Kick-off: take-out robot for 250-tonne injection moulding machines

Our customer supplies automation to moulding machine builders. They need a top-entry take-out robot. It reaches into the open mould from above, takes the part and lays it face down on a conveyor beside the machine. The builder bolts it on and sells the cell as his own, so it must fit his platen and grippers unaltered. We plan 200 a year.

Targets:
- Payload 8 kg with gripper, its centre of mass 50 mm in front of the mounting face.
- Release up to 1,400 mm to one side of the machine's centre line, with that traverse done in 1.5 s.
- Mounting face reaches 500 to 1,150 mm in front of the fixed platen's mould face, and its middle 450 mm below the platen's top. Arm down in 0.8 s.
- Raised, the wrist clears the platen's top by 300 mm. Nothing stands more than 2,150 mm above it.
- At most 400 kg, carried by the fixed platen alone. Conveyor and fence take the floor.
- Three shifts in oil mist and granule dust; 3 million cycles before a guide is replaced.
- If power or air fails, the arm must not sink and the gripper must not swing.

Interfaces:
- Platen top: four M20 threads, 300 mm across the machine by 250 mm along it, centred on the centre line. The mould face lies 155 mm in front of the pattern's middle.
- Grippers: four M6 on 84 x 142 mm, two 6 mm dowels 96 mm apart, a shallow 80 mm spigot; vacuum, two air lines, one sensor.
- The customer's cabinet gives 1.9 kW for motion from three-phase 200 V, and 24 V DC. It must be told when the mould area is clear. Air is 0.5 to 0.6 MPa.

Works cost aim: 11,000 euros without cabinet. We are a sheet-metal and machine shop. Our largest mill travels 1,000 mm, and we have no long grinder.

The designer's answer:

**What the reach asks of the drives**

The tool needs three positioned movements: across the machine (traverse), along it (kick) and down. The turn to face down has only two positions. I limit the tool to 12 m/s². My mass estimates, still to be weighed, are 73 kg for the traverse carriage with its kick frame, 25 kg for the kick carriage, 22 kg for the arm's middle stage and 11 kg for its lower stage with the wrist. With the payload, the traverse moves 139 kg and the kick 66 kg.

**Standing on one platen**

A post under the outboard end would be the stiffest layout, but the floor is taken. So the traverse beam is a cantilever, on a 350 mm high welded spacer. Without the spacer the raised wrist would clear the platen by 37 mm instead of 387.

The spacer's column stands 200 mm past the machine's centre line. Centred on it, the mould's middle would lie 93 mm beyond the inner limit switch. With the carriage fully out, its load on the bolt pattern is 139 x 9.81 x 1.665 m = 2.27 kN m, or 7.6 kN over the 300 mm pitch, shared by two M20 screws. The beam's own weight and the arm's reach add to that.

The beam is a 200 x 150 x 5 mm steel box, 2,800 mm long. A tapered support of 5 mm sheet runs under it and cuts the overhang at the outermost carriage position from 1,660 to 870 mm. Bending of that free length grows with its cube, so that is a factor of seven. Beyond the support the carriage then bends the beam by about 0.1 mm (1,364 N x 870³ / (3 x 206,000 x 12.8 million)).

Twist matters more. At full kick the arm hangs 1.4 m from the beam's middle, which is 0.9 kN m. The closed box turns 0.0004 rad over the overhang, and the arm drops 0.6 mm. The same walls as an open section would be some 800 times softer. An aluminium beam would save mass, but it bends and twists three times as much, and by estimate 400 kg leaves room for steel.

**Straight rails on a welded beam**

Welding pulls the beam out of true. The rails therefore lie on welded pads, each row three 780 mm bars. After stress relief and straightening, the 12 mm bars are milled and ground to 7.5 mm, leaving a 3 mm ridge as the rail's datum. The beam is far longer than our mill, so this work goes outside.

Two size 25 rails lie 160 mm apart, near the beam's webs. At full kick the arm puts 66 x 9.81 x 1.49 / 0.16 = 6.0 kN on the front rail, and the kick frame adds about 1.9 kN. That averages 4 kN on each of two long blocks. I take 5 kN for the worse one. With a 42 kN rating and a load factor of 1.5, life is (42 / 7.5)³ x 50 = 8,800 km. Three million cycles of 2.8 m are 8,400 km.

**Traverse: rack, not belt**

A belt along the beam gets softer as its free run grows; a rack is equally stiff everywhere. A 750 W servo with a 6:1 gearbox turns a 25-tooth, module 2 pinion. It gives 1.31 m/s, 528 N rated and 1,584 N peak, so 11.4 m/s². The 1,400 mm take 1.4 / 1.31 + 1.31 / 11.4 = 1.18 s.

The gearbox sits in a round cradle, which a jack screw slides by up to 2 mm to set the mesh.

**Kick: two light beams**

With one beam beside the arm, 647 N at 0.16 m would roll about a single narrow rail. Two beams with rails 328 mm apart take that as a difference in vertical load, and the arm passes between them.

The beams are 6063 extrusions, 50 mm wide and 1,530 mm long. In steel the pair would weigh about 49 kg instead of 17. They are too long for our mill, so each rail lies in a channel left as extruded, against its inner wall. One die serves both beams, turned end for end. With the arm 1,030 mm in front of their root, the pair sags about 0.6 mm.

The root that joins them to the carriage is sand-cast A356. Milled from solid, it would start as a 50 kg block and end at about 8.5 kg; at 200 a year a pattern is the cheaper way. It has 1.5 degrees of draft, a 14 mm floor and cheeks 12 mm thick at the rim, and is milled where the beams and carriage meet it.

A 400 W servo, an 8:1 gearbox and a 25 mm toothed belt give 1.0 m/s and 1,101 N peak, against the 792 N that 66 kg needs at 12 m/s².

**An arm that moves at twice its drive's speed**

A one-piece arm must still stand in its guides, whose top is 1,030 mm over the platen, when the tool is down. With 936 mm of stroke it would rise to 1,966 mm before end plate, stop travel and hose loop. It would also move its rails and rack at full tool speed.

The telescope tops out at 1,935 mm complete. Its middle stage runs at half speed, so its 22 kg count as a quarter: 22 / 4 + 19 = 24.5 kg at the tool, against 41 kg if everything ran at full speed. A belt round two idlers in the middle stage is clamped to the kick carriage on one run and to the lower stage on the other, which doubles the travel.

Both stages are 6063 extrusions. The middle one is 976 mm long, so its rail and rack seats can be milled here.

A 750 W servo on an 8:1 right-angle gearbox drives a second pinion like the traverse's. The gearbox is 163 mm long beside the arm, where gearbox and motor in line would take about 240. The stage moves at 0.98 m/s and the tool at 1.96 m/s, so 936 mm take 0.64 s.

The loaded arm weighs (22 + 2 x 19) x 9.81 = 589 N at the rack. A 40 mm air cylinder at 0.35 MPa carries 370 N of that, so the motor doesn't work near its 681 N rating just to hold. The brake needs 589 x 0.025 / 8 = 1.8 N m and has 3.8, with only keys and gears between it and the rack.

The lower limit switch trips 50 mm ahead of the buffer. From there the drive slows the tool at no more than 25 m/s², which takes 0.98² / 25 = 38 mm. With 30 mm it would have to brake at 33 m/s², and would stop 1 mm short of the buffer. A 70 mm dog holds the switch on until the buffer is crushed.

**Turning the part face down**

A fourth servo would add a motor, a gearbox and an amplifier for two positions, and the cost aim rules it out. A 63 mm air cylinder works a 40 mm crank between adjustable stops.

Upright at 0.5 MPa it holds 1,559 N x 34.4 mm x 0.85 = 45.6 N m. The payload asks 8 x 21.8 x 0.11 = 19.2 N m as the descending arm brakes, and 8 x 34.8 x 0.11 = 30.6 in a full-speed stop at the lower limit switch. A 50 mm cylinder would hold only about 29, and the gripper could swing off its stop. Flipped, the 63 mm one holds 22.8 N m, against 10.6 at full kick acceleration. Pilot check valves on the cylinder lock it when air fails.

**Lines and signals**

Seven cables and one air tube run in a trough and a 90 x 40 mm chain behind the beam. A smaller chain follows the kick. A 28 mm conduit loops over the arm and down into the lower stage, whose extruded box carries the hand's tubes. Two long cams on the beam tell the cabinet where the arm may descend, and another switch tells it that the arm is raised.

**Assembly and service**

Beam and spacer come first, then rails and rack, carriage, root and kick beams. The telescope is built on a bench with its guide cheeks, brought in from below and screwed to the kick plate. Wrist, chains and covers follow. The traverse gearbox comes out upward with its pinion, once the cover, motor and kick drive bracket are off. The front nose is vacuum-formed ABS, which needs only a simple tool.

**Check against the brief**

- Payload 8 kg: met by calculation on all drives within the 12 m/s² limit, and at the wrist in a full-speed stop at the lower limit switch.
- Release distance: met, 1,568 mm at the limit switch. Traverse time: 1.18 s calculated, to be tested.
- Mounting face reach: met, 450 to 1,280 mm in front and 493 mm below, between switches. Descent: 0.64 s calculated, to be tested.
- Clearance raised: met, 387 mm under the tool fitting. Height: met, 1,935 mm at the top stop.
- Mass: not shown yet, to be weighed. The pieces add up to about 374 kg, of which 131 move, and the specification says 375, against 400 allowed. Cables, tubes and the second belt come on top and must be added up before release. Platen only: met.
- Guide life: to be tested on all axes. The traverse is calculated at 8,800 km against 8,400, with only the load factor to cover acceleration. The lives of the kick's and the arm's guides have still to be calculated. Oil mist and dust: to be tested.
- Power or air failure: brake met by calculation; the wrist's check valves to be tested for leakage, and with full payload as the brake stops the arm from full speed. The brake's 3.8 N m is 1,216 N at the rack and slows the tool at about 2 x (1,216 + 370 - 589) / (22 + 4 x 19) = 20.3 m/s², less than the 25 that the flip cylinder is sized for.
- Platen and gripper patterns: met, four M20 on 300 x 250 mm, and four M6 on 84 x 142 mm with dowel holes 96 mm apart and an 80 mm recess. Gripper lines: met, one vacuum port, two for air and a sensor socket. Power: the motors' rated outputs add up to 750 + 400 + 750 = 1,900 W, so at full rated load the losses take the draw over 1.9 kW, and the traverse alone peaks at 1,584 x 1.31 = 2,075 W. The mean over a cycle must be worked out, and the customer asked whether short peaks may pass 1.9 kW; if not, the drives must accelerate more gently. The draw with losses is to be tested. Mould-clear signal: to be tested with the cabinet.
- Cost: not costed; the parts list must be priced against the 11,000 euros. The air-driven flip, shared extrusion die, common pinion and cast root serve it.

Three weak spots stay open. The lower stage hangs on one belt, which the brake can't back up, so safety against a broken belt is missed. Before release it needs a second belt that can carry it alone, and the robot must stop when either breaks; that takes room in the middle stage and adds cost. The place of its wheels and clamps, and a switch that senses a broken belt, have still to be worked out. The kick rails are only as straight as their extrusions; either the guides are shown to bear the profile's tolerance, or the channels must be milled outside. The arm is about 210 mm deep behind the mounting face, 20 of it for the larger flip cylinder, and the open mould must admit that; the customer has still to tell us his smallest opening.

The model below still has the single belt.

design.py (build123d, millimetres) builds the pieces and their assembly, and ends with product, the parts list, where each made piece names the folder of its shop programs. Its other words: bodies: what moves as one, the first standing still; joins: how the copies of a body hold; joints: a tree, each at 0 in the pose drawn; stops: copies that meet at the end of a range; loops: pins that close a linkage; couples: gears, screws, belts and cables; cables: drawn only; order: each copy with the way it comes from, and how far; show: about six seconds of the product at work; stands: false if it is held, hung or bolted down; mounted: what a wall, door or bench holds; edge: stands at a table's edge; part_of: the larger machine; carries: the load of its use; yearly: how many are made in a year; spec: the ratings, loads, sizes and flows of such a product; drives: what moves each axis; tools: tool points with their payload. Part 1 of 6:

FILE: design.py
"""Top-entry take-out robot for a 250 t injection moulding machine: servo traverse, kick and telescopic arm, pneumatic flip."""

import functools
import math
from collections import namedtuple

from build123d import *


UP, DOWN, LEFT, RIGHT, FRONT, BACK = (0, 0, 1), (0, 0, -1), (-1, 0, 0), (1, 0, 0), (0, -1, 0), (0, 1, 0)
# ISO metric screws: pitch, clearance hole, counterbore
METRIC = {3: (0.5, 3.4, 6.5), 4: (0.7, 4.5, 8), 5: (0.8, 5.5, 10), 6: (1, 6.6, 11), 8: (1.25, 9, 15), 10: (1.5, 11, 18), 12: (1.75, 13.5, 20), 16: (2, 17.5, 26), 20: (2.5, 22, 33)}
LEAD_IN = 0.5
EDGE_BREAK = 0.2  # at the mouths of holes, and on the cut edges of pieces that are too big for the tumbler


def row(first, pitch, count):
    return [first + pitch * k for k in range(count)]


def grid(xs, ys, zs):
    return [(x, y, z) for x in xs for y in ys for z in zs]


def both(half, middle=0):
    return (middle - half, middle + half)


def bolt_circle(diameter, count=4, first=45):
    return [(diameter / 2 * math.cos(a), diameter / 2 * math.sin(a)) for a in map(math.radians, row(first, 360 / count, count))]


# ---- Axes: travel from the parked pose, buffer to buffer
TRAVERSE_RANGE, KICK_RANGE, VERTICAL_RANGE, FLIP_RANGE = (-180, 1665), (-800, 100), (-540, 10), (0, 90)
# The limit switches trip that far before the buffers; from full speed the drives stop in 79, 32 and 38
TRAVERSE_OVERRUN, KICK_OVERRUN, VERTICAL_OVERRUN = 85, 35, 50
PAYLOAD_KG = 8

# ---- Catalogue sizes of the bought units
Guide = namedtuple("Guide", "rail_w rail_h screw sink height block_w block_l holes")
GUIDE_25, GUIDE_20, RAIL_PITCH = Guide(23, 22, 6, 9, 40, 48, 105, (50, 35)), Guide(20, 18, 5, 8.5, 30, 44, 74, (36, 32)), 60
SHOULDER_H = 3  # rails and racks are pushed against a datum shoulder
Motor = namedtuple("Motor", "flange pilot circle screw shaft shaft_l")
MOTOR_750, MOTOR_400, MOTOR_FLANGE_T = Motor(80, 70, 90, 5, 19, 35), Motor(60, 50, 70, 4, 14, 30), 8
Gearbox = namedtuple("Gearbox", "body pilot pilot_h circle screw shaft shaft_l length")
TRAVERSE_GEARBOX, KICK_GEARBOX = Gearbox(90, 68, 8, 80, 6, 22, 46, 115), Gearbox(70, 52, 5, 62, 5, 16, 36, 90)
VERTICAL_GEARBOX, ANGLE_HEAD, INPUT_REACH = TRAVERSE_GEARBOX._replace(length=163), 88, 51  # its motor stands that far off the output's axis
COLLAR, SHAFT_SCREW, END_WASHER = (8, 2), 8, (9, 28, 3)  # an output's collar is that much thicker than its shaft and longer than the pilot
TRAVERSE_RATIO, KICK_RATIO, VERTICAL_RATIO = 6, 8, 8
BELT_PITCH, BELT_W, BELT_T, PULLEY_TEETH, PULLEY_D, PULLEY_W, PULLEY_FLANGE = 5, 25, 2, 32, 50, 29, 56
Barrel = namedtuple("Barrel", "bore outside")
BARREL_40, BARREL_63, ROD_D, ROD_THREAD, BARREL_HOLES, BARREL_PILOT = Barrel(40, 47), Barrel(63, 72), 16, (12, 1.25), 26, 25
STOP_SIZE, STOP_HOLES, STOP_GRIP, STOP_AT = (60, 40, 46), both(15), 40, (2575, 21)
Buffer = namedtuple("Buffer", "diameter length stud stud_l")  # urethane; a third of its length takes the axis at full speed, 125, 35 and 55 J
TRAVERSE_BUFFER, KICK_BUFFER, ARM_BUFFER, BUMPER = Buffer(40, 60, 8, 16), Buffer(30, 35, 8, 12), Buffer(40, 40, 8, 16), Buffer(20, 20, 6, 10)
SWITCH_L, SWITCH_THREAD, SWITCH_GAP, EDGE_GAP = 80, (12, 1), 2, 1.5  # the gaps to a dog's face and to its edge
WASHERS = {5: (5.3, 10, 1), 6: (6.4, 12, 1.6), 8: (8.4, 16, 1.6), 10: (10.5, 20, 2), 12: (13, 24, 2.5)}  # ISO 7089
Chain = namedtuple("Chain", "pitch height width links neck")
TRAVERSE_CHAIN, KICK_CHAIN, CHAIN_BEND, CHAIN_WALL, CHAIN_HOLES = Chain(65, 40, 90, 28, 10), Chain(45, 28, 76, 20, 8), 30, 3, both(15)
# The lines in each chain, side by side, with their diameters
TRUNK = {"signals": 9, "kick power": 9, "traverse encoder": 6, "kick encoder": 6, "traverse power": 9, "vertical encoder": 6, "vertical power": 9, "air": 10}
BRANCH = {"vertical power": 9, "arm signals": 6, "vacuum": 6, "flip out": 6, "flip in": 6, "chuck": 4, "sprue": 4, "balance": 6, "vertical encoder": 6}
LINE_GAP, CHAIN_CLAMP = 1.2, (8, 18)

# ---- Spacer and support, about the middle of the spacer on the platen
SPACER = Pos(2305, 100, 0)
SPACER_L, SPACER_W, SPACER_H, SPACER_HEAD_T, SPACER_CHEEK_T, COLUMN = 400, 200, 350, 20, 15, (250, 150, 6, 12)
PLATEN_CENTRE = -200  # the spacer stands beside the machine's centre line, so the arm runs 107 past it
FOOT_X, FOOT_W, FOOT_T, PLATEN_BOLTS = (-380, SPACER_L / 2), 310, 25, grid(both(150, PLATEN_CENTRE), both(125), [25])
SUPPORT_BOLTS, LEAD_CLAMP_AT, FLANGE_WINDOW = grid(both(155), both(72), [0]), (70, 118, FOOT_T), (both(105), both(55))
SUPPORT_W, SUPPORT_T, SUPPORT_BEND, SUPPORT_FOOT_L, SUPPORT_H = 180, 5, 25, 410, 275
SUPPORT_NOSE, SUPPORT_KNEE_Z, SUPPORT_HEEL, SUPPORT_BACK = -995, 203, (-203, 63), (201, 243)
SUPPORT_RIB = (-185, 200, 80)  # place, height, lightening hole
SUPPORT = SPACER * Pos(0, 0, SPACER_H + FOOT_T)

# ---- Traverse beam, from the top front corner of its free end
BEAM_L, BEAM_W, BEAM_H, BEAM_WALL, BEAM_CORNER, BEAM_END_T = 2800, 200, 150, 5, 8, 6
BEAM = Pos(0, 0, SPACER_H + FOOT_T + SUPPORT_H + BEAM_H)
# Each rail's pad is three bars end to end, since the mill travels 1000
PAD_L, PAD_T, PAD_BAR, FRONT_PAD_Y, REAR_PAD_Y = 780, 7.5, 12, (2, 42), (118, 198)
PAD_X = row(202, PAD_L, 3)
TRAVERSE_RAIL_X, TRAVERSE_RAIL_L, TRAVERSE_RAIL_Y, EYE_AT, EYE_PAD = 262, 2280, (20, 180), (110, 35), (40, 8)  # the rails lie close to the beam's webs
BUFFER_Y, BUFFER_Z, BACKSTOP_T, BACKSTOP_W, BACKSTOP_H = 76, 22, 25, 50, 42
TROUGH_X, TROUGH_W, TROUGH_T, TROUGH_WALLS = (70, 1900), 185, 2, (90, 60)
TROUGH_SCREWS = grid((450, 950, 1450, 1850), [BEAM_W], [-75])
STRAP_X, STRAP_Y, STRAP_SIZE, STRAP_BEAM_Y, STRAP_TROUGH_Y = (170, 1210), (110, 385), (40, 6), (130, 175), (225, 255)
DOG_LEG, DOG_L, DOG_T, DOG_HOLES = 25, 40, 3, grid(both(10), [17], [3])
MOULD_ZONE, OUTSIDE_ZONE = 220, 600  # the travel over which the arm may descend
CAM_TOP, CAM_TRAVEL, LIMIT_CAM_L, ZONE_CAM_Z, ZONE_CAM_SCREW_Z = 6, 20, 120, (-55, -25), -44
SOCKET_Z, SOCKET_HOLES, CABLE_HOLE, BEAM_CABLE_HOLE, TROUGH_CABLE_HOLE = -64, both(38), 20, (1100, 160, -BEAM_H), (1290, 235, -BEAM_H)
BOX_X, BOX_SIZE, BOX_SCREWS, BOX_WINDOW = 1770, (120, 100, 270), both(52), (86, 30)
BOX_BRACKET_W, BOX_BRACKET_T, BOX_BRACKET_Z, BOX_TOP_SCREW, FRAME_EARTH = 160, 5, (-210, -152, 55), 160, (70, 60)
INLET_X, INLET_HOLES, BOX_ENTRY_Z, SOCKET_ENTRY, EARTH_ENTRY = 1620, both(20), -6, (0, 8), (30, 8)
TRAVERSE_CHAIN_START = (1100, 320, TROUGH_T + TRAVERSE_CHAIN.height / 2 - BEAM_H)

# ---- Rack and pinion, alike on the traverse and the arm
MODULE, PINION_TEETH, TRAVERSE_RACK_TEETH, ARM_RACK_TEETH, FACE_W, RACK_BACK, BACKLASH = 2, 25, 310, 152, 20, 23, 0.1
TOOTH_PITCH, PINION_R = math.pi * MODULE, MODULE * PINION_TEETH / 2
RACK_HOLE_PITCH, RACK_HOLE_Y, RACK_GRIP, MESH_TRAVEL = PAD_L // 5, 13, 13, 2  # each gearbox slides that far to set its mesh
PINION_L, PINION_HUB, KEY_W, KEYWAY_TO, PINION_SCREW_Z = 37, 40, 6, 13.8, 29

# ---- Traverse carriage, under the middle of the kick frame at the beam's front face
CARRIAGE_AT = 620
CARRIAGE = BEAM * Pos(CARRIAGE_AT, 0, PAD_T + GUIDE_25.height)
CARRIAGE_X, CARRIAGE_Y, CARRIAGE_T, TRAVERSE_BLOCK_X, TRAVERSE_BLOCK_GRIP = (-180, 240), (-7, 255), 32, (-100, 175), 13
PINION_Y, GEARBOX_FLOOR, CRADLE_BORE, CRADLE_D, CRADLE_FLANGE, CRADLE_CIRCLE, JACK_THREAD = 92, 9, 92, 104, (140, 10), 122, 20
RAM_SIZE, RAM_FACES, RAM_HOLES, RAM_GRIP = (50, 50, 42), (-100, CARRIAGE_X[1]), grid(both(13), both(13), [0]), 22  # the traverse's strikers
TRAVERSE_SWITCHES = {"limit": (175, 212, CARRIAGE_T), "mould": (200, 232, CARRIAGE_T), "outside": (225, 244, CARRIAGE_T)}  # each on a track of its own
ROOT_HALF, ROOT_Y, ROOT_FLOOR, ROOT_PAD, ROOT_CHEEK, ROOT_FILLET, ROOT_DRAFT = 139, (-280, 250), 14, 16, 12, 8, 1.5
ROOT_H, ROOT_LOW, ROOT_SLOPE_Y, ROOT_PAD_AREA, ROOT_HOLE = 125, 60, (56, 111), ((-110, 110), (-6, 244)), 146
ROOT_BOLTS, ROOT_DOWELS, ROOT_PAD_FILLET = grid(both(98), (14, 138), [ROOT_PAD]), grid(both(98), [108], [ROOT_PAD]), 2.5
ROOT = CARRIAGE * Pos(0, 0, CARRIAGE_T)
SEAT_SIZE, SEAT_HOLES, SEAT_Y, SEAT_GRIP = (30, 80, 22), both(15), 35, 10
PANEL_T, PANEL_Z, PANEL_ARM, PANEL_LIP = 5, (4, 340), (-310, 278, 328), (130, 28)
PANEL_SCREWS, PANEL_WINDOW, PANEL_EARTH = grid((-110, -40, 40, 110), [CARRIAGE_Y[1]], [16]), ((44, 130), (200, 228)), (18, CARRIAGE_Y[1], 240)
COVER_T, COVER_FRONT, COVER_BEND, COVER_BOTTOM, COVER_SKIRT, COVER_NOTCHES = 2, 25, 12, 52, (75, 65, 168), ((-93, 192), (114, 168))
COVER_TOP_SCREWS, COVER_SIDE_SCREWS, COVER_HOLE, COVER_SLOT = both(90), ((165, 77), (230, 77)), (120, 132, 56), 46
BOARD_SIZE, BOARD_HOLES, BOARD_AT, STANDOFF_L = (130, 90, 1.6), grid(both(60), both(40), [0]), (-62, 277), 12
BOARD_PLUGS = {"trunk": (33, -30), "arm": (-1, -30), "limit": (-22, -30), "mould": (-35, -30), "outside": (-48, -30), "valves": (36, 30)}
MANIFOLD_AT, MANIFOLD_HOLES, REGULATOR_AT, REGULATOR_HOLES = (72, 293), both(50), (-260, 305), both(20)
TRAVERSE_CHAIN_END, CHAIN_SHELF_W, CHAIN_SHELF_LEG = (-34, 214), 50, 40
KICK_DRIVE_AT, KICK_BRACKET_T, KICK_BRACKET_W, KICK_BRACKET_FOOT, KICK_BRACKET_TOP = (-90, 200, 157), 6, 84, 85, 42
KICK_BRACKET_SCREWS = grid((21, 70), both(30), [0])

# ---- Kick frame; a kick beam's origin is the middle of its underside
KICK_BEAM_W, KICK_BEAM_H, KICK_BEAM_Y = 50, 110, (-1460, 70)
KICK_BEAM_WALLS, KICK_WEB, KICK_PORT = (5, 6, 5, 8), (55, 4), 15  # outer, inner, bottom and top wall
KICK_GROOVES, KICK_BEAM_SCREWS, KICK_BEAM_DOWELS = ((45,), (32, 62, 74)), grid([0], (-240, -100, 40), (20, 88)), grid([0], (-170, -30), [44])
KICK_PIN, DIAMOND_HEAD, DIAMOND_LAND = (8, 16), 7.97, 1.6  # of each beam's two pins the rear one is round, and the front one a diamond
DIAMOND_COLLAR, DIAMOND_RECESS = (11, 2), (12, 2.2)  # the diamond's collar lies sunk in the root, under the beam
KICK_BEAM_X, KICK_BEAM_Z, LOCK_HOLES_Y = ROOT_HALF + KICK_BEAM_W / 2, CARRIAGE_T + SEAT_SIZE[2], (-1440, -1380)
KICK_RAIL_Y, KICK_RAIL_L, RAIL_CHANNEL = -1390, 1140, (2, 0.5)  # the channel's depth, and its play on the side away from the datum
KICK_BACKSTOP, KICK_BACKSTOP_FOOT, KICK_BACKSTOP_HOLES = (48, 25, 52), (55, 16), grid([46], both(15), [16])
NOSE_Z, NOSE_HALF, NOSE_R, NOSE_T, NOSE_DRAFT, CAP_T, TIE_T = 79, 154, 45.5, 2.5, 3, 6, 15
NOSE = CARRIAGE * Pos(0, KICK_BEAM_Y[0] - CAP_T, KICK_BEAM_Z + NOSE_Z)
NOSE_SCREW_X, NOSE_SCREW_Y = both(135), -9
SHELF_W, SHELF_T, SHELF_Y, SHELF_LIP, SHELF_FLANGE = 135, 2, (-1462, -130), 14, 30
SHELF = CARRIAGE * Pos(ROOT_HALF + KICK_BEAM_W, 0, KICK_BEAM_Z + KICK_BEAM_H)
SHELF_SCREWS, SHELF_SLOT = grid([0], row(-1420, 250, 6), [-20]), ((40, 116), (-275, -215))
HANGER_AT, HANGER_W, HANGER_T, HANGER_DROP, HANGER_LEGS, HANGER_HOLES = (132, -145, 0), 25, 5, 75, (45, 85), (-36, -20)
KICK_CHAIN_START = (78, -860, SHELF_T + KICK_CHAIN.height / 2)
IDLER_SLIDE_T, IDLER_SLIDE_Y, IDLER_SLIDE_Z, IDLER_SLIDE_SLOTS, TENSION_Z = 12, both(35), (-71, 20), grid([0], both(17), [-59]), -20
KICK_BELT_L, DOUBLING_BELT_L = 3400, 1890  # on the cords; all their wheels are toothed
KICK_IDLER_Y = KICK_DRIVE_AT[1] - (KICK_BELT_L - PULLEY_TEETH * BELT_PITCH) / 2
IDLER_GAP, IDLER_SHOULDER, SLEEVE_FLANGE, IDLER_BEARING = 1, 4, (16, 2), (12, 17.1, 28, 8)  # 6001
BELT_MIDDLE, IDLER_PRESS, DOWEL_PRESS, DOWEL_PLAY = IDLER_GAP + PULLEY_W / 2, 0.015, 0.02, 0.03  # the idler's seats are N7
PAD_SIZE, CLAMP_T, CLAMP_HOLES, BELT_CHANNEL = (50, 40, 12), 6, grid(both(19), both(10), [0]), (26, 1.8)  # squeezes the belt's back by a tenth

# ---- Kick carriage, under its plate at the middle of the arm's face
ARM_OFFSET, KICK_AT = 12, -560
KICK = CARRIAGE * Pos(ARM_OFFSET, KICK_AT, KICK_BEAM_Z + KICK_BEAM_H + GUIDE_20.height)
KICK_PLATE_X, KICK_PLATE_Y, KICK_PLATE_T, KICK_PLATE_EAR = (-207, 203), (-40, 215), 20, (-92, -82)
KICK_BLOCK_Y, KICK_BLOCK_GRIP, WINDOW, BELT_NOTCH = (10, 168), 10, (90, -6, 127), (22, 150)
CHEEK_T, CHEEK_Y, CHEEK_DROP, CHEEK_STEP, CHEEK_GRIP = {-1: 12, 1: 25}, (-30, 118), 174, (86, 114), 6.5  # the right cheek is the datum
ARM_BLOCK_Z, LEFT_CHEEK_SCREWS, RIGHT_CHEEK_SCREWS, CHEEK_DOWEL_Y = (-136, -47), (-18, 12, 48, 74), row(-15, 40, 4), (5, 85)
RAISED_SWITCH, LOWERED_SWITCH_Z, SWITCH_TIP_X, KICK_SWITCH = (-20, -149), 150, -59, (190, 50)
KICK_EARTH, GUIDE_EARTH = (-135, 33, KICK_PLATE_T), (30, KICK_PLATE_Y[0], KICK_PLATE_T / 2)
FACE_T, FACE_STEPS, FACE_TOP_SCREWS, GUARD_T = 10, ((-72, -92), (-18, -112)), (-70, 0, 70), 2
CLIP_SIZE, CLIP_OFFSET, CHEEK_CLIPS, PLATE_CLIP_X = (20, 10, 8), 10, grid([0], (105, 65), [-85]), -80
FACE_SCREW_Z, GUARD_Z, GUARD_HOLES = ((-35, -75), (-35, -95, -160)), (-142, -92), grid((-60, -30), [0], [-102])
ANCHOR_W, ANCHOR_T, ANCHOR_H, ANCHOR_SCREWS, ANCHOR_CLAMP_Z, KICK_CLAMP_Y = 60, 28, 90, grid(both(18), [18], [0]), -65, 190
BALANCE_AT, BALANCE_L, POST_AT, POST_D, BUMPER_Y = (-99, 150), 704, (-108, 101), 40, 103
ELBOW_AT, ELBOW_HOLES, SPLITTER_AT, SPLITTER_HOLES = (168, 102), both(26), (50, 195), both(42)
KICK_CHAIN_END, KICK_ARM_Y, KICK_ARM_T, KICK_ARM_FOOT, KICK_ARM_SCREWS = (140, 160), (140, 210), 5, 30, grid([186], (152, 198), [KICK_PLATE_T])

# ---- Vertical drive, about the output face of its gearbox
DRIVE_AT = (-114, -21, 68)
DRIVE = KICK * Pos(DRIVE_AT)
BRACKET_T, BRACKET_HALF, BRACKET_TOP, BRACKET_WING, BRACKET_SCREWS = 20, 39, 98, (60, 16), both(51)
HOOD_PLATE_T, HOOD_PLATE_FRONT, HOOD_PLATE_Z = 10, -45, (-45, 160)
HOOD_X, HOOD_Y, HOOD_Z, HOOD_T, HOOD_BEND, HOOD_LIPS = (-175, -7), (-62, 62), (-68, 180), 2, 10, (80, 90)
HOOD_SIDE_SCREWS, HOOD_VENT = grid([HOOD_X[0]], [0], both(15)), ((-153, -83), (146, 151))
HOOD_LID_SCREWS, HOOD_CABLE_HOLE = (-20, 145), (-48, 0, LOWERED_SWITCH_Z - DRIVE_AT[2])

# ---- Middle stage, at the foot of its face
MIDDLE_DROP = 230
MIDDLE = KICK * Pos(0, 0, -MIDDLE_DROP)
MIDDLE_HALF, MIDDLE_DEPTH, MIDDLE_L, MIDDLE_END_T = 65, 120, 976, 12
MIDDLE_WALL, MIDDLE_REAR_WALL, MIDDLE_BOSS, MIDDLE_RACK_BOSS, SEAT_STOCK = 6, 8, 12, 24, 1.5
ARM_RAIL_Y, ARM_RAIL_Z, ARM_RAIL_L = 60, 18, 940
MIDDLE_END_SCREWS, FOOT_PLATE_HALF, FOOT_PLATE_WINDOW, TOP_PLATE_X = grid(both(59), (8, ARM_RAIL_Y), [0]), 75, (48, 9), (-117, MIDDLE_HALF + 3)
END_BLOCK, END_BLOCK_SCREWS, END_BLOCK_Z = (72, 20, 16), row(-27, 18, 4), (10, 966)
RAIL_STOP, RAIL_STOP_AT, RAIL_STOP_GRIP = (20, 16, 18), (38, 967), 12
DOUBLING_Y, DOUBLING_Z, PULLEY_BLOCK_Y, PULLEY_BLOCK_Z, WALL_SCREW_Y = 113, row(38, (DOUBLING_BELT_L - PULLEY_TEETH * BELT_PITCH) / 2, 2), (-31, 8), (-20, 35), (96, 112)
TENSION_ROD, TENSION_ROD_L, TENSION_TRAVEL = (-27, 105), 190, 20
LUG_SIZE, LUG_Z, STRIKER_SIZE, STRIKER_Z, WALL_BLOCK_Y, WALL_BLOCK_GRIP = (52, 78, 40), 66, (60, 32, 50), 950, 88, 33
WALL_BLOCK_ROWS = both(12)
LOWERED_DOG_L = 70
ARM_DOG_X, ARM_DOG_Z = -57, (MIDDLE_DROP + RAISED_SWITCH[1], MIDDLE_DROP + LOWERED_SWITCH_Z - VERTICAL_RANGE[0] - VERTICAL_OVERRUN + LOWERED_DOG_L / 2)
CONDUIT_D, CONDUIT_HOLE, CONDUIT_BOW = 28, 46, (148, 138, 991)  # where the bow over the arm begins; its radius is three diameters
ROLLER_FRAME, ROLLER_ROOM, ROLLER_SCREWS, ROLLER_X, ROLLER_SIZE, ROLLER_AXLE = (96, 48, 38), (88, 32), grid(both(38), both(20), [0]), 26, (34, 30), 8

# ---- Lower stage, at the foot of its web
LOWER_DROP = 232
LOWER = MIDDLE * Pos(0, MIDDLE_WALL + GUIDE_20.height, -LOWER_DROP)
LOWER_HALF, LOWER_DEPTH, LOWER_LIP, LOWER_L, LOWER_WALL, LOWER_SIDE, LOWER_CORNER = 45, 40, 24, 1110, 6, 4, 3
LOWER_BLOCK_Z, LOWER_CLAMP_Z, PLUG_H, PLUG_PLAY, GLAND_THREAD = (870, 1060), 985, 20, 0.5, (20, 1.5)
SPIGOT_H, SPIGOT_SCREW_X, SPIGOT_SCREW_Z = 40, both(28), (10, 30)
AIR_BLOCK_Z, AIR_BLOCK_HOLES, TUBE_EXIT_Z, TUBE_EXIT = 66, both(18), 205, 25
AIR_BLOCK_HOLE, AIR_BLOCK_WAYS = 24, {"vacuum": (-5.5, 0), "chuck": (5.5, 4.5), "sprue": (5.5, -4.5)}
WRIST_SPLITTER_AT, WRIST_SPLITTER_HOLES, WRIST_SPLITTER_PORTS, WRIST_SPLITTER_NECK = (-33, 72), both(17), both(6), 10

# ---- Wrist, about the flip axis
FLIP_AT = (0, 14, -93)  # behind the middle of the tool plate
FLIP = LOWER * Pos(FLIP_AT)
HOUSING_BOTTOM, HOUSING_GAP, HOUSING_BRIDGE = -26, 30, 50
FLIP_BEARING, CAP_D, CAP_FLANGE, CAP_SPIGOT, CAP_CIRCLE = (15, 20.4, 32, 9), 50, 3, 3, 41  # 6002
CRANK, CRANK_ANGLE, CRANK_HALF, CRANK_EAR, FORK_W, FORK_FLOOR, PIN_D = 40, 50, 27, 12, 16.2, 11, 12
CRANK_PIN = (CRANK * math.cos(math.radians(CRANK_ANGLE)), -CRANK * math.sin(math.radians(CRANK_ANGLE)))
BRACKET_FACE, BRACKET_Z, TOOL_SCREWS, BRACKET_DOWELS = -50, (-44, 40), [*grid(both(21), [0], [0]), (0, 0, -33)], grid(both(18), [0], [24])
TOOL_W, TOOL_Z, TOOL_T, TOOL_CORNER, TOOL_RECESS, TOOL_GRIP = 120, both(85), 10, 8, (80, 1), 5.5
TOOL_HOLES, TOOL_DOWELS, TOOL_PORT_Z, TOOL_SEAL = grid(both(42), [0], both(71)), grid(both(48), [0], [0]), -70, (9, 1.1)  # the seat takes an O-ring 6 x 1.5
UPRIGHT_STOP_Z, FLIPPED_STOP_Y, SHAFT_SCREW_X, SHAFT_GROOVE = 72, 60, 17, 0.5
STOP_ARM_Y, STOP_ARM_T, STOP_ARM_SCREWS, STOP_ARM_GRIP = (-31, 68), 12, (-23, 18), 6.5
CLEVIS_AT, CLEVIS_T, CLEVIS_Z, CLEVIS_HALF, CLEVIS_SCREWS = (128, 260), 10, (-15, 23), 22, grid(both(35), [0], (-6, 14))
FLIP_STROKE, FLIP_BARREL, ROD_END_L, REED_Z = 60, (34, 172), 50, (37, 93)
REED_L, REED_LOOP = 24, 18  # the least radius of a reed switch's lead is six diameters


# ================================================================ Features
Bore = namedtuple("Bore", "kind size spots way depth more")
Shape = namedtuple("Shape", "axis span points mode")
Blank = namedtuple("Blank", "part")  # as cut and folded, before its edges are broken
FEATURES, LOG = {}, []
PLANES = {"X": (Plane.YZ, RIGHT), "Y": (Plane.XZ, BACK), "Z": (Plane.XY, UP)}
ON_BASE = (Align.CENTER, Align.CENTER, Align.MIN)
CUT = Mode.SUBTRACT


def piece(make):
    """Builds a piece once, and keeps the list of its features for the shop's programs."""
    @functools.cache
    @functools.wraps(make)
    def built():
        LOG.clear()
        shape = make()
        FEATURES[make.__name__] = list(LOG)
        return shape
    return built


def shifted(spots, x=0, y=0, z=0):
    return [(a + x, b + y, c + z) for a, b, c in spots]


def shifted_values(values, by):
    return [value + by for value in values]


def carried(place, spots):
    return [tuple((place * Pos(spot)).position) for spot in spots]


def oblong(us, vs, radius=0):
    return [(u, v, radius) for u, v in ((us[0], vs[0]), (us[1], vs[0]), (us[1], vs[1]), (us[0], vs[1]))]


def mirrored(half):
    return [*half, *[(-p[0], *p[1:]) for p in reversed(half)]]


def outline(points, plane=Plane.XY):
    """A sketch through corners (u, v) or (u, v, radius)."""
    with BuildSketch(plane) as sketch:
        Polygon(*[p[:2] for p in points], align=None)
        for p in points:
            if len(p) > 2 and p[2]:
                fillet(sketch.vertices().sort_by_distance((p[0], p[1], 0))[0], p[2])
    return sketch.sketch


def prism(axis, span, points, mode=Mode.ADD):
    """Sketches the outline across the axis, and extrudes it over the span."""
    plane, way = PLANES[axis]
    LOG.append(Shape(axis, tuple(span), points, mode))
    extrude(outline(points, Plane(Vector(way) * span[0], plane.x_dir, plane.z_dir)), span[1] - span[0], dir=way, mode=mode)


def block(xs, ys, zs, mode=Mode.ADD, radius=0):
    prism("Z", zs, oblong(xs, ys, radius), mode)


def turned(points, mode=Mode.ADD):
    """Revolves a half section of (radius, z) about Z."""
    LOG.append(Shape("turned", None, points, mode))
    revolve(outline(points, Plane.XZ), Axis.Z, mode=mode)


def folded(axis, span, path, thickness, radius):
    """A strip of sheet that lies to the left of the path, bent with that inner radius at each corner."""
    near, far = [], []
    for k, corner in enumerate(map(Vector, path)):
        into = (corner - Vector(path[k - 1])).normalized() if k else None
        out = (Vector(path[k + 1]) - corner).normalized() if k < len(path) - 1 else None
        a, b = (Vector(-v.Y, v.X) for v in (out if into is None else into, into if out is None else out))
        other = corner + (a + b) * (thickness / (1 + a.dot(b)))
        radii = (0, 0) if into is None or out is None else (radius + thickness, radius) if into.cross(out).Z > 0 else (radius, radius + thickness)
        near.append((corner.X, corner.Y, radii[0]))
        far.append((other.X, other.Y, radii[1]))
    prism(axis, span, near + far[::-1])


def break_edges(part):
    """Takes the sharpness off the cut edges of a plate or a folded sheet, all but those of its round holes."""
    normals = {}
    for face in part.faces():
        for edge in face.edges():
            normals.setdefault(edge, []).append(face.normal_at(edge @ 0.5))
    LOG.append(Blank(part.part))
    chamfer([edge for edge, sides in normals.items() if not edge.is_closed and abs(sides[0].dot(sides[-1])) < 0.9], EDGE_BREAK)


def rounds(diameter, spots, way, length, mode=Mode.ADD):
    with Locations(*[Plane(spot, z_dir=way).location for spot in spots]):
        Cylinder(diameter / 2, length, align=ON_BASE, mode=mode)


def sink(bore, *section):
    """Cuts a hole of that half section (radius, depth) at each of the bore's spots."""
    LOG.append(bore)
    tool = Solid.revolve(Face(Wire.make_polygon([(r, 0, z) for r, z in ((0, 0), *section)])), 360, Axis.Z)
    with Locations(*[Plane(spot, z_dir=bore.way).location for spot in bore.spots]):
        add(tool, mode=CUT)


def drilled(diameter, spots, way, depth, blind=False):
    sink(Bore("drill", diameter, spots, way, depth, {"blind": blind}), (diameter / 2, 0), (diameter / 2, depth), (0, depth + 0.3 * diameter * blind))


def clearance(size, spots, way, depth):
    drilled(METRIC[size][1], spots, way, depth)


def tapped(size, spots, way, depth, through=False, pitch=None):
    """A blind thread has three pitches of drilled hole under it."""
    pitch = pitch or METRIC[size][0]
    core = round(size - pitch + 0.01, 1)
    floor = [(0, depth)] if through else [(core / 2, depth), (core / 2, depth + 3 * pitch), (0, depth + 3 * pitch + 0.3 * core)]
    sink(Bore("tap", size, spots, way, depth, {"pitch": pitch, "core": core, "blind": not through}), (size / 2, 0), (size / 2, depth), *floor)


def counterbored(size, spots, way, depth, grip):
    _, hole, head = METRIC[size]
    sink(Bore("counterbore", hole, spots, way, depth, {"head": head, "sink": depth - grip}), (head / 2, 0), (head / 2, depth - grip), (hole / 2, depth - grip), (hole / 2, depth), (0, depth))


def countersunk(size, spots, way, depth):
    """For ISO 10642 heads."""
    hole, head = METRIC[size][1], 2.24 * size
    sink(Bore("countersink", hole, spots, way, depth, {"head": head}), (head / 2, 0), (hole / 2, (head - hole) / 2), (hole / 2, depth), (0, depth))


def reamed(diameter, spots, way, depth, lead_in=LEAD_IN, blind=False):
    """An H7 hole."""
    mouth = [(diameter / 2 + lead_in, 0), (diameter / 2, lead_in)] if lead_in else [(diameter / 2, 0)]
    sink(Bore("ream", diameter, spots, way, depth, {"lead_in": lead_in, "blind": blind}), *mouth, (diameter / 2, depth), (0, depth + 0.3 * diameter * blind))


def spot_faced(diameter, spots, way, depth):
    sink(Bore("sink", diameter, spots, way, depth, {"head": diameter, "sink": depth}), (diameter / 2, 0), (diameter / 2, depth), (0, depth))


def recessed(diameter, spots, way, depth):
    sink(Bore("recess", diameter, spots, way, depth, {}), (diameter / 2, 0), (diameter / 2, depth), (0, depth))


def slotted(size, spots, way, depth, along, travel):
    """Clearance slots for adjusting."""
    width = METRIC[size][1]
    LOG.append(Bore("slot", width, spots, way, depth, {"along": along, "travel": travel}))
    for spot in spots:
        with BuildSketch(Plane(spot, along, way)) as slot:
            SlotCenterToCenter(travel, width)
        extrude(slot.sketch, depth, dir=way, mode=CUT)


def stud(size, spot, way, length, pitch=None):
    LOG.append(Bore("stud", size, [spot], way, length, {"pitch": pitch or METRIC[size][0]}))
    rounds(size, [spot], way, length)


def ring_section(bore, outside, length, edge=0.3):
    a, b = bore / 2, outside / 2
    return [(a + edge, 0), (b - edge, 0), (b, edge), (b, length - edge), (b - edge, length), (a + edge, length), (a, length - edge), (a, edge)]


def frame(origin, x, z):
    return Plane(origin, x, z).location


def rail_holes(length):
    count = (length - 30) // RAIL_PITCH + 1
    return row((length - (count - 1) * RAIL_PITCH) / 2, RAIL_PITCH, count)


def rack_length(teeth):
    return round(teeth * TOOTH_PITCH)


def rack_holes(teeth, z=0):
    count = (rack_length(teeth) - 60) // RACK_HOLE_PITCH + 1
    return grid(row((rack_length(teeth) - (count - 1) * RACK_HOLE_PITCH) / 2, RACK_HOLE_PITCH, count), [RACK_HOLE_Y], [z])


def block_holes(guide):
    return grid(both(guide.holes[0] / 2), both(guide.holes[1] / 2), [guide.height])


def lanes(diameters):
    """How far each line lies beside the middle of its chain."""
    edge = -(sum(diameters.values()) + LINE_GAP * (len(diameters) - 1)) / 2
    return {name: edge + sum(list(diameters.values())[:k]) + LINE_GAP * k + diameter / 2 for k, (name, diameter) in enumerate(diameters.items())}


# ================================================================ Places that several pieces share
RACK_Y = PINION_Y + PINION_R
TRAVERSE_RACK = Pos(CARRIAGE_AT - 35 * TOOTH_PITCH, RACK_Y, PAD_T)
TRAVERSE_RAILS = [Pos(TRAVERSE_RAIL_X, y, PAD_T) for y in TRAVERSE_RAIL_Y]
TRAVERSE_BLOCKS = [Pos(x, y, -GUIDE_25.height) for x in TRAVERSE_BLOCK_X for y in TRAVERSE_RAIL_Y]
TRAVERSE_STRIKERS = [frame((face - side * RAM_SIZE[0] / 2, BUFFER_Y, 0), RIGHT, DOWN) for face, side in zip(RAM_FACES, (-1, 1))]
TRAVERSE_BACKSTOPS = [frame((CARRIAGE_AT + face + end + side * TRAVERSE_BUFFER.length, BUFFER_Y, BUFFER_Z), UP, (-side, 0, 0)) for face, end, side in zip(RAM_FACES, TRAVERSE_RANGE, (-1, 1))]
MOULD_AT = SPACER.position.X + PLATEN_CENTRE - KICK.position.X
SWITCH_X = {name: CARRIAGE_AT + spot[0] for name, spot in TRAVERSE_SWITCHES.items()}
LIMIT_CAMS = [frame((SWITCH_X["limit"] + end + side * (LIMIT_CAM_L / 2 - TRAVERSE_OVERRUN), BEAM_W, CAM_TOP), RIGHT, BACK) for end, side in zip(TRAVERSE_RANGE, (-1, 1))]
LIMIT_CAM_HOLES = grid(both(LIMIT_CAM_L / 4), [DOG_HOLES[0][1]], [DOG_T])
MOULD_CAM, OUTSIDE_CAM = Pos(SWITCH_X["mould"] + MOULD_AT, BEAM_W, 0), Pos(SWITCH_X["outside"] + TRAVERSE_RANGE[0] + TRAVERSE_OVERRUN + OUTSIDE_ZONE / 2, BEAM_W, 0)
ZONE_CAM_HOLES = {length: grid(both(length / 3), [0], [ZONE_CAM_SCREW_Z]) for length in (MOULD_ZONE, OUTSIDE_ZONE)}
ZONE_CAM_SCREWS = carried(MOULD_CAM, ZONE_CAM_HOLES[MOULD_ZONE]) + carried(OUTSIDE_CAM, ZONE_CAM_HOLES[OUTSIDE_ZONE])
TRUNK_LANE, BRANCH_LANE = lanes(TRUNK), lanes(BRANCH)
TRAVERSE_DRIVE = Pos(0, PINION_Y, GEARBOX_FLOOR)
SEATS = [Pos(side * (ROOT_HALF + SEAT_SIZE[0] / 2), SEAT_Y, CARRIAGE_T) for side in (-1, 1)]
KICK_BEAMS = [Pos(side * KICK_BEAM_X, 0, KICK_BEAM_Z) for side in (-1, 1)]
KICK_RAIL = frame((0, KICK_RAIL_Y, KICK_BEAM_H), BACK, UP)
KICK_BACKSTOPS = [frame((0, KICK_AT + KICK_PLATE_Y[k] + KICK_RANGE[k] + side * (KICK_BUFFER.length + KICK_BACKSTOP[1]), KICK_BEAM_H + RAIL_CHANNEL[0]), (0, -side, 0), UP) for k, side in enumerate((-1, 1))]
KICK_BUFFER_SEAT = frame((KICK_BACKSTOP[1], 0, GUIDE_20.height + KICK_PLATE_T / 2 - RAIL_CHANNEL[0]), UP, RIGHT)
KICK_DOG_Y = [KICK_AT + KICK_SWITCH[1] + end + side * (DOG_L / 2 - KICK_OVERRUN) for end, side in zip(KICK_RANGE, (-1, 1))]
KICK_BLOCKS = [frame((side * KICK_BEAM_X - ARM_OFFSET, y, -GUIDE_20.height), BACK, UP) for side in (-1, 1) for y in KICK_BLOCK_Y]
KICK_DOGS = [frame((KICK_SWITCH[0] + ARM_OFFSET - ROOT_HALF - KICK_BEAM_W - DOG_T / 2, y, SHELF_T), FRONT, UP) for y in KICK_DOG_Y]
KICK_DRIVE = frame(KICK_DRIVE_AT, FRONT, RIGHT)
KICK_BRACKET = Pos(KICK_DRIVE_AT[0] - KICK_BRACKET_T, KICK_DRIVE_AT[1], CARRIAGE_T + ROOT_PAD)
KICK_BELT_X = IDLER_SLIDE_T - ROOT_HALF + BELT_MIDDLE
IDLER_SLIDE = Pos(-ROOT_HALF, KICK_IDLER_Y, KICK_DRIVE_AT[2])
KICK_CLAMP = frame((KICK_BELT_X - ARM_OFFSET, KICK_CLAMP_Y, 0), RIGHT, DOWN)
CHEEK_X = MIDDLE_HALF + GUIDE_20.height
ARM_RAILS = [frame((side * MIDDLE_HALF, ARM_RAIL_Y, ARM_RAIL_Z), UP, (side, 0, 0)) for side in (-1, 1)]
ARM_BLOCKS = {side: [frame((side * MIDDLE_HALF, ARM_RAIL_Y, z), UP, (side, 0, 0)) for z in ARM_BLOCK_Z] for side in (-1, 1)}
ARM_RACK = frame((-MIDDLE_HALF, DRIVE_AT[1] + PINION_R, MIDDLE_DROP + DRIVE_AT[2] - 46 * TOOTH_PITCH), UP, LEFT)
ARM_DOGS = [frame((ARM_DOG_X, 0, z), DOWN, FRONT) for z in ARM_DOG_Z]
INNER_RAIL = frame((0, MIDDLE_WALL, ARM_RAIL_Z), UP, BACK)
LOWER_BLOCKS = [frame((0, -GUIDE_20.height, z), UP, BACK) for z in LOWER_BLOCK_Z]
LOWER_CLAMP = frame((0, LOWER_DEPTH, LOWER_CLAMP_Z), RIGHT, BACK)
ANCHOR = Pos(0, DOUBLING_Y + PULLEY_D / 2, 0)
ANCHOR_CLAMP = frame((0, 0, ANCHOR_CLAMP_Z), RIGHT, FRONT)
HOOD_PLATE_X = -VERTICAL_GEARBOX.length - HOOD_PLATE_T / 2
POST_L = STRIKER_Z - STRIKER_SIZE[2] / 2 - MIDDLE_DROP + VERTICAL_RANGE[0] - ARM_BUFFER.length - KICK_PLATE_T
LOWER_MIDDLE = LOWER_DEPTH / 2
CLEVIS = Pos(0, *CLEVIS_AT)
CLEVIS_BASE = LOWER_DEPTH - FLIP_AT[1] - CLEVIS_AT[0]
CHAIN_SHELF = Pos(TRAVERSE_CHAIN_END[0] + TRAVERSE_CHAIN.height, CARRIAGE_Y[1] + PANEL_T, TRAVERSE_CHAIN_END[1] - TRAVERSE_CHAIN.height / 2)
CHAIN_SHELF_SCREWS = grid(both(14), [0], [-26])
KICK_CHAIN_X = ROOT_HALF + KICK_BEAM_W + KICK_CHAIN_START[0] - ARM_OFFSET
COVER_TOP_Y = CARRIAGE_Y[1] + PANEL_T - PANEL_LIP[1] + 10


def on_all(places, spots):
    return [spot for place in places for spot in carried(place, spots)]


def rail_spots(length, z=0):
    return grid(rail_holes(length), [0], [z])


def flat(spots, z=0):
    return [(spot[0], spot[1], z) for spot in spots]


def across(spots, x):
    """A pattern (y, z) set in the plane at x."""
    return [(x, spot[-2], spot[-1]) for spot in spots]


def upright(spots, y):
    """A pattern (x, z) set in the plane at y."""
    return [(spot[0], y, spot[-1]) for spot in spots]


# ================================================================ Spacer, support and beam
@piece
def make_spacer_foot():
    with BuildPart() as part:
        block(FOOT_X, both(FOOT_W / 2), (0, FOOT_T), radius=15)
        block(*FLANGE_WINDOW, (0, FOOT_T), CUT, 20)
        clearance(20, PLATEN_BOLTS, DOWN, FOOT_T)
        tapped(8, [LEAD_CLAMP_AT], DOWN, 14)
        break_edges(part)
    return part.part


@piece
def make_spacer_column():
    length, width, wall, corner = COLUMN
    span = (0, SPACER_H - FOOT_T - SPACER_HEAD_T)
    with BuildPart() as part:
        block(both(length / 2), both(width / 2), span, radius=corner)
        block(both(length / 2 - wall), both(width / 2 - wall), span, CUT, corner - wall)
        drilled(8, [(0, width / 2, 40)], FRONT, wall)  # vent for welding
    return part.part


@piece
def make_spacer_cheek():
    with BuildPart() as part:
        block((0, SPACER_H - FOOT_T - SPACER_HEAD_T), both(SPACER_W / 2), both(SPACER_CHEEK_T / 2))
        break_edges(part)
    return part.part


@piece
def make_spacer_head():
    with BuildPart() as part:
        block(both(SPACER_L / 2), both(SPACER_W / 2), (0, SPACER_HEAD_T), radius=2)
        block(*FLANGE_WINDOW, (0, SPACER_HEAD_T), CUT, 20)
        clearance(16, SUPPORT_BOLTS, UP, SPACER_HEAD_T)
        break_edges(part)
    return part.part


@piece
def make_support_foot():
    with BuildPart() as part:
        block(both(SUPPORT_FOOT_L / 2), both(SPACER_W / 2), (-FOOT_T, 0), radius=4)
        tapped(16, flat(SUPPORT_BOLTS, -FOOT_T), UP, FOOT_T, through=True)
        block(*FLANGE_WINDOW, (-FOOT_T, 0), CUT, 20)
        break_edges(part)
    return part.part


BELLY = [(SUPPORT_NOSE, SUPPORT_H), (SUPPORT_NOSE, SUPPORT_KNEE_Z), SUPPORT_HEEL, (SUPPORT_HEEL[0], 0)]
SUPPORT_INSIDE = both(SUPPORT_W / 2 - SUPPORT_T)
BACK_LEAN = math.degrees(math.atan2(SUPPORT_BACK[1] - SUPPORT_BACK[0], SUPPORT_H))


@piece
def make_support_side():
    nose, knee, heel, toe = BELLY
    with BuildPart() as part:
        prism("Y", both(SUPPORT_T / 2), [nose, (*knee, SUPPORT_BEND + SUPPORT_T), (*heel, SUPPORT_BEND), toe, (SUPPORT_BACK[0], 0), (SUPPORT_BACK[1], SUPPORT_H)])
        break_edges(part)
    return part.part


@piece
def make_support_belly():
    with BuildPart() as part:
        folded("Y", SUPPORT_INSIDE, BELLY, SUPPORT_T, SUPPORT_BEND)
        break_edges(part)
    return part.part


@piece
def make_support_back():
    with BuildPart() as part:
        prism("X", (-SUPPORT_T, 0), oblong(SUPPORT_INSIDE, (0, SUPPORT_H + 2)))
    return part.part


@piece
def make_support_rib():
    _, height, hole = SUPPORT_RIB
    with BuildPart() as part:
        prism("X", (0, SUPPORT_T), oblong(SUPPORT_INSIDE, (-height, 0), 6))
        drilled(hole, [(0, 0, -height / 2)], RIGHT, SUPPORT_T)
    return part.part


@piece
def make_beam():
    span = (BEAM_END_T, BEAM_L - BEAM_END_T)
    with BuildPart() as part:
        prism("X", span, oblong((0, BEAM_W), (-BEAM_H, 0), BEAM_CORNER))
        prism("X", span, oblong((BEAM_WALL, BEAM_W - BEAM_WALL), (BEAM_WALL - BEAM_H, -BEAM_WALL), BEAM_CORNER - BEAM_WALL), CUT)
        tapped(5, grid(STRAP_X, STRAP_BEAM_Y, [-BEAM_H]), UP, BEAM_WALL, through=True)
        tapped(5, TROUGH_SCREWS, FRONT, BEAM_WALL, through=True)
        tapped(4, on_all(LIMIT_CAMS, flat(LIMIT_CAM_HOLES)) + ZONE_CAM_SCREWS, FRONT, BEAM_WALL, through=True)
        tapped(6, carried(Pos(STOP_AT), grid(STOP_HOLES, [0], [0])), DOWN, BEAM_WALL, through=True)
        drilled(CABLE_HOLE, [BEAM_CABLE_HOLE], UP, BEAM_WALL)
        # These lie in line with the pads' threads.
        tapped(6, flat(on_all(TRAVERSE_RAILS, rail_spots(TRAVERSE_RAIL_L)) + carried(TRAVERSE_RACK, rack_holes(TRAVERSE_RACK_TEETH))), DOWN, BEAM_WALL, through=True)
        tapped(10, flat([EYE_AT]), DOWN, BEAM_WALL, through=True)
    return part.part


def beam_end():
    prism("X", (0, BEAM_END_T), oblong(both(BEAM_W / 2), (-BEAM_H, 0), BEAM_CORNER))


@piece
def make_beam_end():
    with BuildPart() as part:
        beam_end()
    return part.part


@piece
def make_socket_plate():
    with BuildPart() as part:
        beam_end()
        drilled(CABLE_HOLE, [(0, 0, SOCKET_Z)], RIGHT, BEAM_END_T)
        tapped(5, grid([0], SOCKET_HOLES, [SOCKET_Z]), RIGHT, BEAM_END_T, through=True)
    return part.part


FRONT_RIDGE, REAR_RIDGE = (TRAVERSE_RAIL_Y[0] + GUIDE_25.rail_w / 2, FRONT_PAD_Y[1]), (RACK_Y + RACK_BACK, TRAVERSE_RAIL_Y[1] - GUIDE_25.rail_w / 2)


def rail_pad(span, ridge, rail_y):
    """The beam is stress-relieved and straightened after welding; then the bars lose 4.5, which leaves true seats and the ridge that the rail lies against."""
    prism("X", (0, PAD_L), oblong(span, (0, PAD_T)))
    prism("X", (0, PAD_L), oblong(ridge, (PAD_T, PAD_T + SHOULDER_H)))
    chamfer(faces().filter_by(Plane.YZ).edges(), EDGE_BREAK)  # the sawn ends
    tapped(GUIDE_25.screw, grid(rail_holes(PAD_L), [rail_y], [PAD_T]), DOWN, PAD_T, through=True)


@piece
def make_front_pad():
    with BuildPart() as part:
        rail_pad(FRONT_PAD_Y, FRONT_RIDGE, TRAVERSE_RAIL_Y[0])
    return part.part


@piece
def make_rear_pad():
    x, y, z = carried(TRAVERSE_RACK, rack_holes(TRAVERSE_RACK_TEETH))[0]
    with BuildPart() as part:
        rail_pad(REAR_PAD_Y, REAR_RIDGE, TRAVERSE_RAIL_Y[1])
        tapped(6, grid(row((x - PAD_X[0]) % RACK_HOLE_PITCH, RACK_HOLE_PITCH, PAD_L // RACK_HOLE_PITCH), [y], [z]), DOWN, PAD_T, through=True)
    return part.part


@piece
def make_eye_pad():
    width, thickness = EYE_PAD
    with BuildPart() as part:
        block(both(width / 2), both(width / 2), (0, thickness), radius=4)
        tapped(10, [(0, 0, thickness)], DOWN, thickness, through=True)
    return part.part


@piece
def make_backstop():
    """Stands across the beam between the pads, and backs a traverse buffer; x is up"""
    foot, top, half, base = -BUFFER_Z, BACKSTOP_H - BUFFER_Z, BACKSTOP_W / 2, (REAR_PAD_Y[0] - FRONT_PAD_Y[1]) / 2 - 4
    with BuildPart() as part:
        prism("Z", (-BACKSTOP_T, 0), [(foot, -base), (foot + PAD_T, -base, 3), (foot + 2 * PAD_T, -half, 6), (top, -half, 10), (top, half, 10), (foot + 2 * PAD_T, half, 6), (foot + PAD_T, base, 3), (foot, base)])
        tapped(TRAVERSE_BUFFER.stud, [(0, 0, 0)], DOWN, BACKSTOP_T, through=True)
    return part.part

@piece
def make_pinion():
    base, root, tip = PINION_R * math.cos(math.radians(20)), PINION_R - 1.25 * MODULE, PINION_R + MODULE
    bore = TRAVERSE_GEARBOX.shaft

    def involute(r):
        angle = math.acos(min(base / r, 1))
        return math.tan(angle) - angle

    def flank(r, side):
        angle = (TOOTH_PITCH / 2 - BACKLASH) / (2 * PINION_R) + involute(PINION_R) - involute(r)
        return (r * math.cos(angle), side * r * math.sin(angle))

    radii = row(base, (tip - base) / 6, 7)
    with BuildSketch() as tooth:
        with BuildLine():
            Polyline(flank(base, -1), flank(root - 1, -1), flank(root - 1, 1), flank(base, 1))
            Spline(*[flank(r, 1) for r in radii])
            ThreePointArc(flank(tip, 1), (tip, 0), flank(tip, -1))
            Spline(*[flank(r, -1) for r in radii])
        make_face()
    with BuildPart() as part:
        with BuildSketch():
            Circle(root)
            with PolarLocations(0, PINION_TEETH):
                add(tooth.sketch)
        extrude(amount=FACE_W)
        turned([(0, FACE_W), (PINION_HUB / 2, FACE_W), (PINION_HUB / 2, PINION_L - LEAD_IN), (PINION_HUB / 2 - LEAD_IN, PINION_L), (0, PINION_L)])
        turned([(0, 0), (bore / 2, 0), (bore / 2, PINION_L - LEAD_IN), (bore / 2 + LEAD_IN, PINION_L), (0, PINION_L)], CUT)
        block((0, KEYWAY_TO), both(KEY_W / 2), (0, PINION_L), CUT)
        tapped(5, [(PINION_HUB / 2, 0, PINION_SCREW_Z)], LEFT, PINION_HUB / 2 - KEYWAY_TO, through=True)
    return part.part


def chain_end_holes(chain):
    return grid([chain.height], CHAIN_HOLES, [0])


TRAVERSE_CHAIN_FOOT = shifted(chain_end_holes(TRAVERSE_CHAIN), TRAVERSE_CHAIN_START[0], TRAVERSE_CHAIN_START[1], TROUGH_T - BEAM_H)
TROUGH_REAR = BEAM_W + TROUGH_W
BOX_Z = TROUGH_WALLS[1] / 2 - BEAM_H


@piece
def make_trough():
    middle, (width, height) = BOX_X, BOX_WINDOW
    with BuildPart() as part:
        folded("X", TROUGH_X, [(BEAM_W, TROUGH_WALLS[0] - BEAM_H), (BEAM_W, -BEAM_H), (TROUGH_REAR, -BEAM_H), (TROUGH_REAR, TROUGH_WALLS[1] - BEAM_H)], TROUGH_T, TROUGH_T)
        prism("Y", (TROUGH_REAR - TROUGH_T, TROUGH_REAR), oblong(both(width / 2, middle), both(height / 2, BOX_Z), 6), CUT)
        drilled(CABLE_HOLE, [TROUGH_CABLE_HOLE], UP, TROUGH_T)
        clearance(5, TROUGH_SCREWS, BACK, TROUGH_T)
        clearance(5, grid(STRAP_X, STRAP_TROUGH_Y, [-BEAM_H]), UP, TROUGH_T)
        clearance(5, grid(shifted_values(BOX_SCREWS, middle), [TROUGH_REAR], [BOX_Z]), FRONT, TROUGH_T)
        clearance(4, TRAVERSE_CHAIN_FOOT, DOWN, TROUGH_T)
        clearance(5, grid(shifted_values(INLET_HOLES, INLET_X), [TROUGH_REAR], [BOX_Z]), FRONT, TROUGH_T)
        drilled(CABLE_HOLE, [(INLET_X, TROUGH_REAR, BOX_Z)], FRONT, TROUGH_T)
        break_edges(part)
    return part.part


@piece
def make_box_bracket():
    """Welded to the support, it reaches under the trough and carries the terminal box"""
    (foot, under, top), (width, height), side = BOX_BRACKET_Z, BOX_WINDOW, (BEAM_W + SUPPORT_W) / 2
    with BuildPart() as part:
        folded("X", both(BOX_BRACKET_W / 2), [(TROUGH_REAR, top), (TROUGH_REAR, under), (side, under), (side, foot)], BOX_BRACKET_T, BOX_BRACKET_T)
        prism("Y", (TROUGH_REAR, TROUGH_REAR + BOX_BRACKET_T), oblong(both(width / 2), both(height / 2, BOX_Z), 6), CUT)
        clearance(5, grid(BOX_SCREWS, [TROUGH_REAR], (BOX_Z, BOX_Z + BOX_TOP_SCREW)), BACK, BOX_BRACKET_T)
        tapped(5, [(FRAME_EARTH[0], TROUGH_REAR, BOX_Z + FRAME_EARTH[1])], BACK, BOX_BRACKET_T, through=True)
    return part.part


@piece
def make_trough_strap():
    width, thickness = STRAP_SIZE
    with BuildPart() as part:
        block(both(width / 2), STRAP_Y, (-thickness, 0), radius=4)
        clearance(5, grid([0], STRAP_BEAM_Y, [0]), DOWN, thickness)
        tapped(5, grid([0], STRAP_TROUGH_Y, [0]), DOWN, thickness, through=True)
    return part.part


def angle_strip(length):
    folded("X", both(length / 2), [(0, DOG_LEG), (0, 0), (DOG_LEG, 0)], DOG_T, DOG_T)


@piece
def make_dog():
    with BuildPart() as part:
        angle_strip(DOG_L)
        clearance(4, DOG_HOLES, DOWN, DOG_T)
    return part.part


@piece
def make_lowered_dog():
    """Holds the lowered switch on until the arm's buffer is crushed"""
    with BuildPart() as part:
        angle_strip(LOWERED_DOG_L)
        clearance(4, DOG_HOLES, DOWN, DOG_T)
    return part.part


@piece
def make_limit_cam():
    """Holds the limit switch on until the buffer is crushed"""
    with BuildPart() as part:
        angle_strip(LIMIT_CAM_L)
        slotted(4, LIMIT_CAM_HOLES, DOWN, DOG_T, RIGHT, CAM_TRAVEL)
    return part.part


def zone_cam(switch, length):
    """Reaches under the other tracks, and shows its edge to its own switch"""
    (foot, ledge), reach = ZONE_CAM_Z, TRAVERSE_SWITCHES[switch][1] - BEAM_W - DOG_T / 2
    folded("X", both(length / 2), [(reach, CAM_TOP + SWITCH_GAP - EDGE_GAP), (reach, ledge), (0, ledge), (0, foot)], DOG_T, DOG_T)
    slotted(4, ZONE_CAM_HOLES[length], BACK, DOG_T, RIGHT, CAM_TRAVEL)


@piece
def make_mould_cam():
    with BuildPart() as part:
        zone_cam("mould", MOULD_ZONE)
    return part.part


@piece
def make_outside_cam():
    with BuildPart() as part:
        zone_cam("outside", OUTSIDE_ZONE)
        break_edges(part)
    return part.part


# ================================================================ Traverse carriage and kick frame
CRADLE_SCREWS, CRADLE_WAY = carried(Pos(0, PINION_Y), flat(bolt_circle(CRADLE_CIRCLE), CARRIAGE_T)), CRADLE_D / 2 + 0.1
JACK_TIP = (0, PINION_Y - CRADLE_D / 2, CARRIAGE_T / 2)


@piece
def make_carriage_plate():
    """The gearbox's cradle slides in the oblong hole; a jack screw pushes it toward the rack."""
    jack_from = JACK_TIP[1] - JACK_THREAD
    with BuildPart() as part:
        block(CARRIAGE_X, CARRIAGE_Y, (0, CARRIAGE_T), radius=4)
        block(both(CRADLE_WAY), both(CRADLE_WAY + MESH_TRAVEL / 2, PINION_Y), (0, CARRIAGE_T), CUT, CRADLE_WAY - 2)
        counterbored(GUIDE_25.screw, flat(on_all(TRAVERSE_BLOCKS, block_holes(GUIDE_25)), CARRIAGE_T), DOWN, CARRIAGE_T, TRAVERSE_BLOCK_GRIP)
        tapped(10, flat(ROOT_BOLTS, CARRIAGE_T), DOWN, CARRIAGE_T, through=True)
        reamed(10 - DOWEL_PRESS, flat(ROOT_DOWELS, CARRIAGE_T), DOWN, CARRIAGE_T)
        tapped(6, on_all(SEATS, grid([0], SEAT_HOLES, [0])), DOWN, 13)
        tapped(6, CRADLE_SCREWS, DOWN, 16)
        tapped(8, on_all(TRAVERSE_STRIKERS, RAM_HOLES), UP, 21)
        tapped(SWITCH_THREAD[0], list(TRAVERSE_SWITCHES.values()), DOWN, CARRIAGE_T, through=True, pitch=SWITCH_THREAD[1])
        tapped(6, PANEL_SCREWS, FRONT, 16)
        drilled(METRIC[8][1], upright([JACK_TIP], CARRIAGE_Y[0]), BACK, jack_from - CARRIAGE_Y[0], blind=True)
        tapped(8, upright([JACK_TIP], jack_from), BACK, JACK_THREAD, through=True)
    return part.part
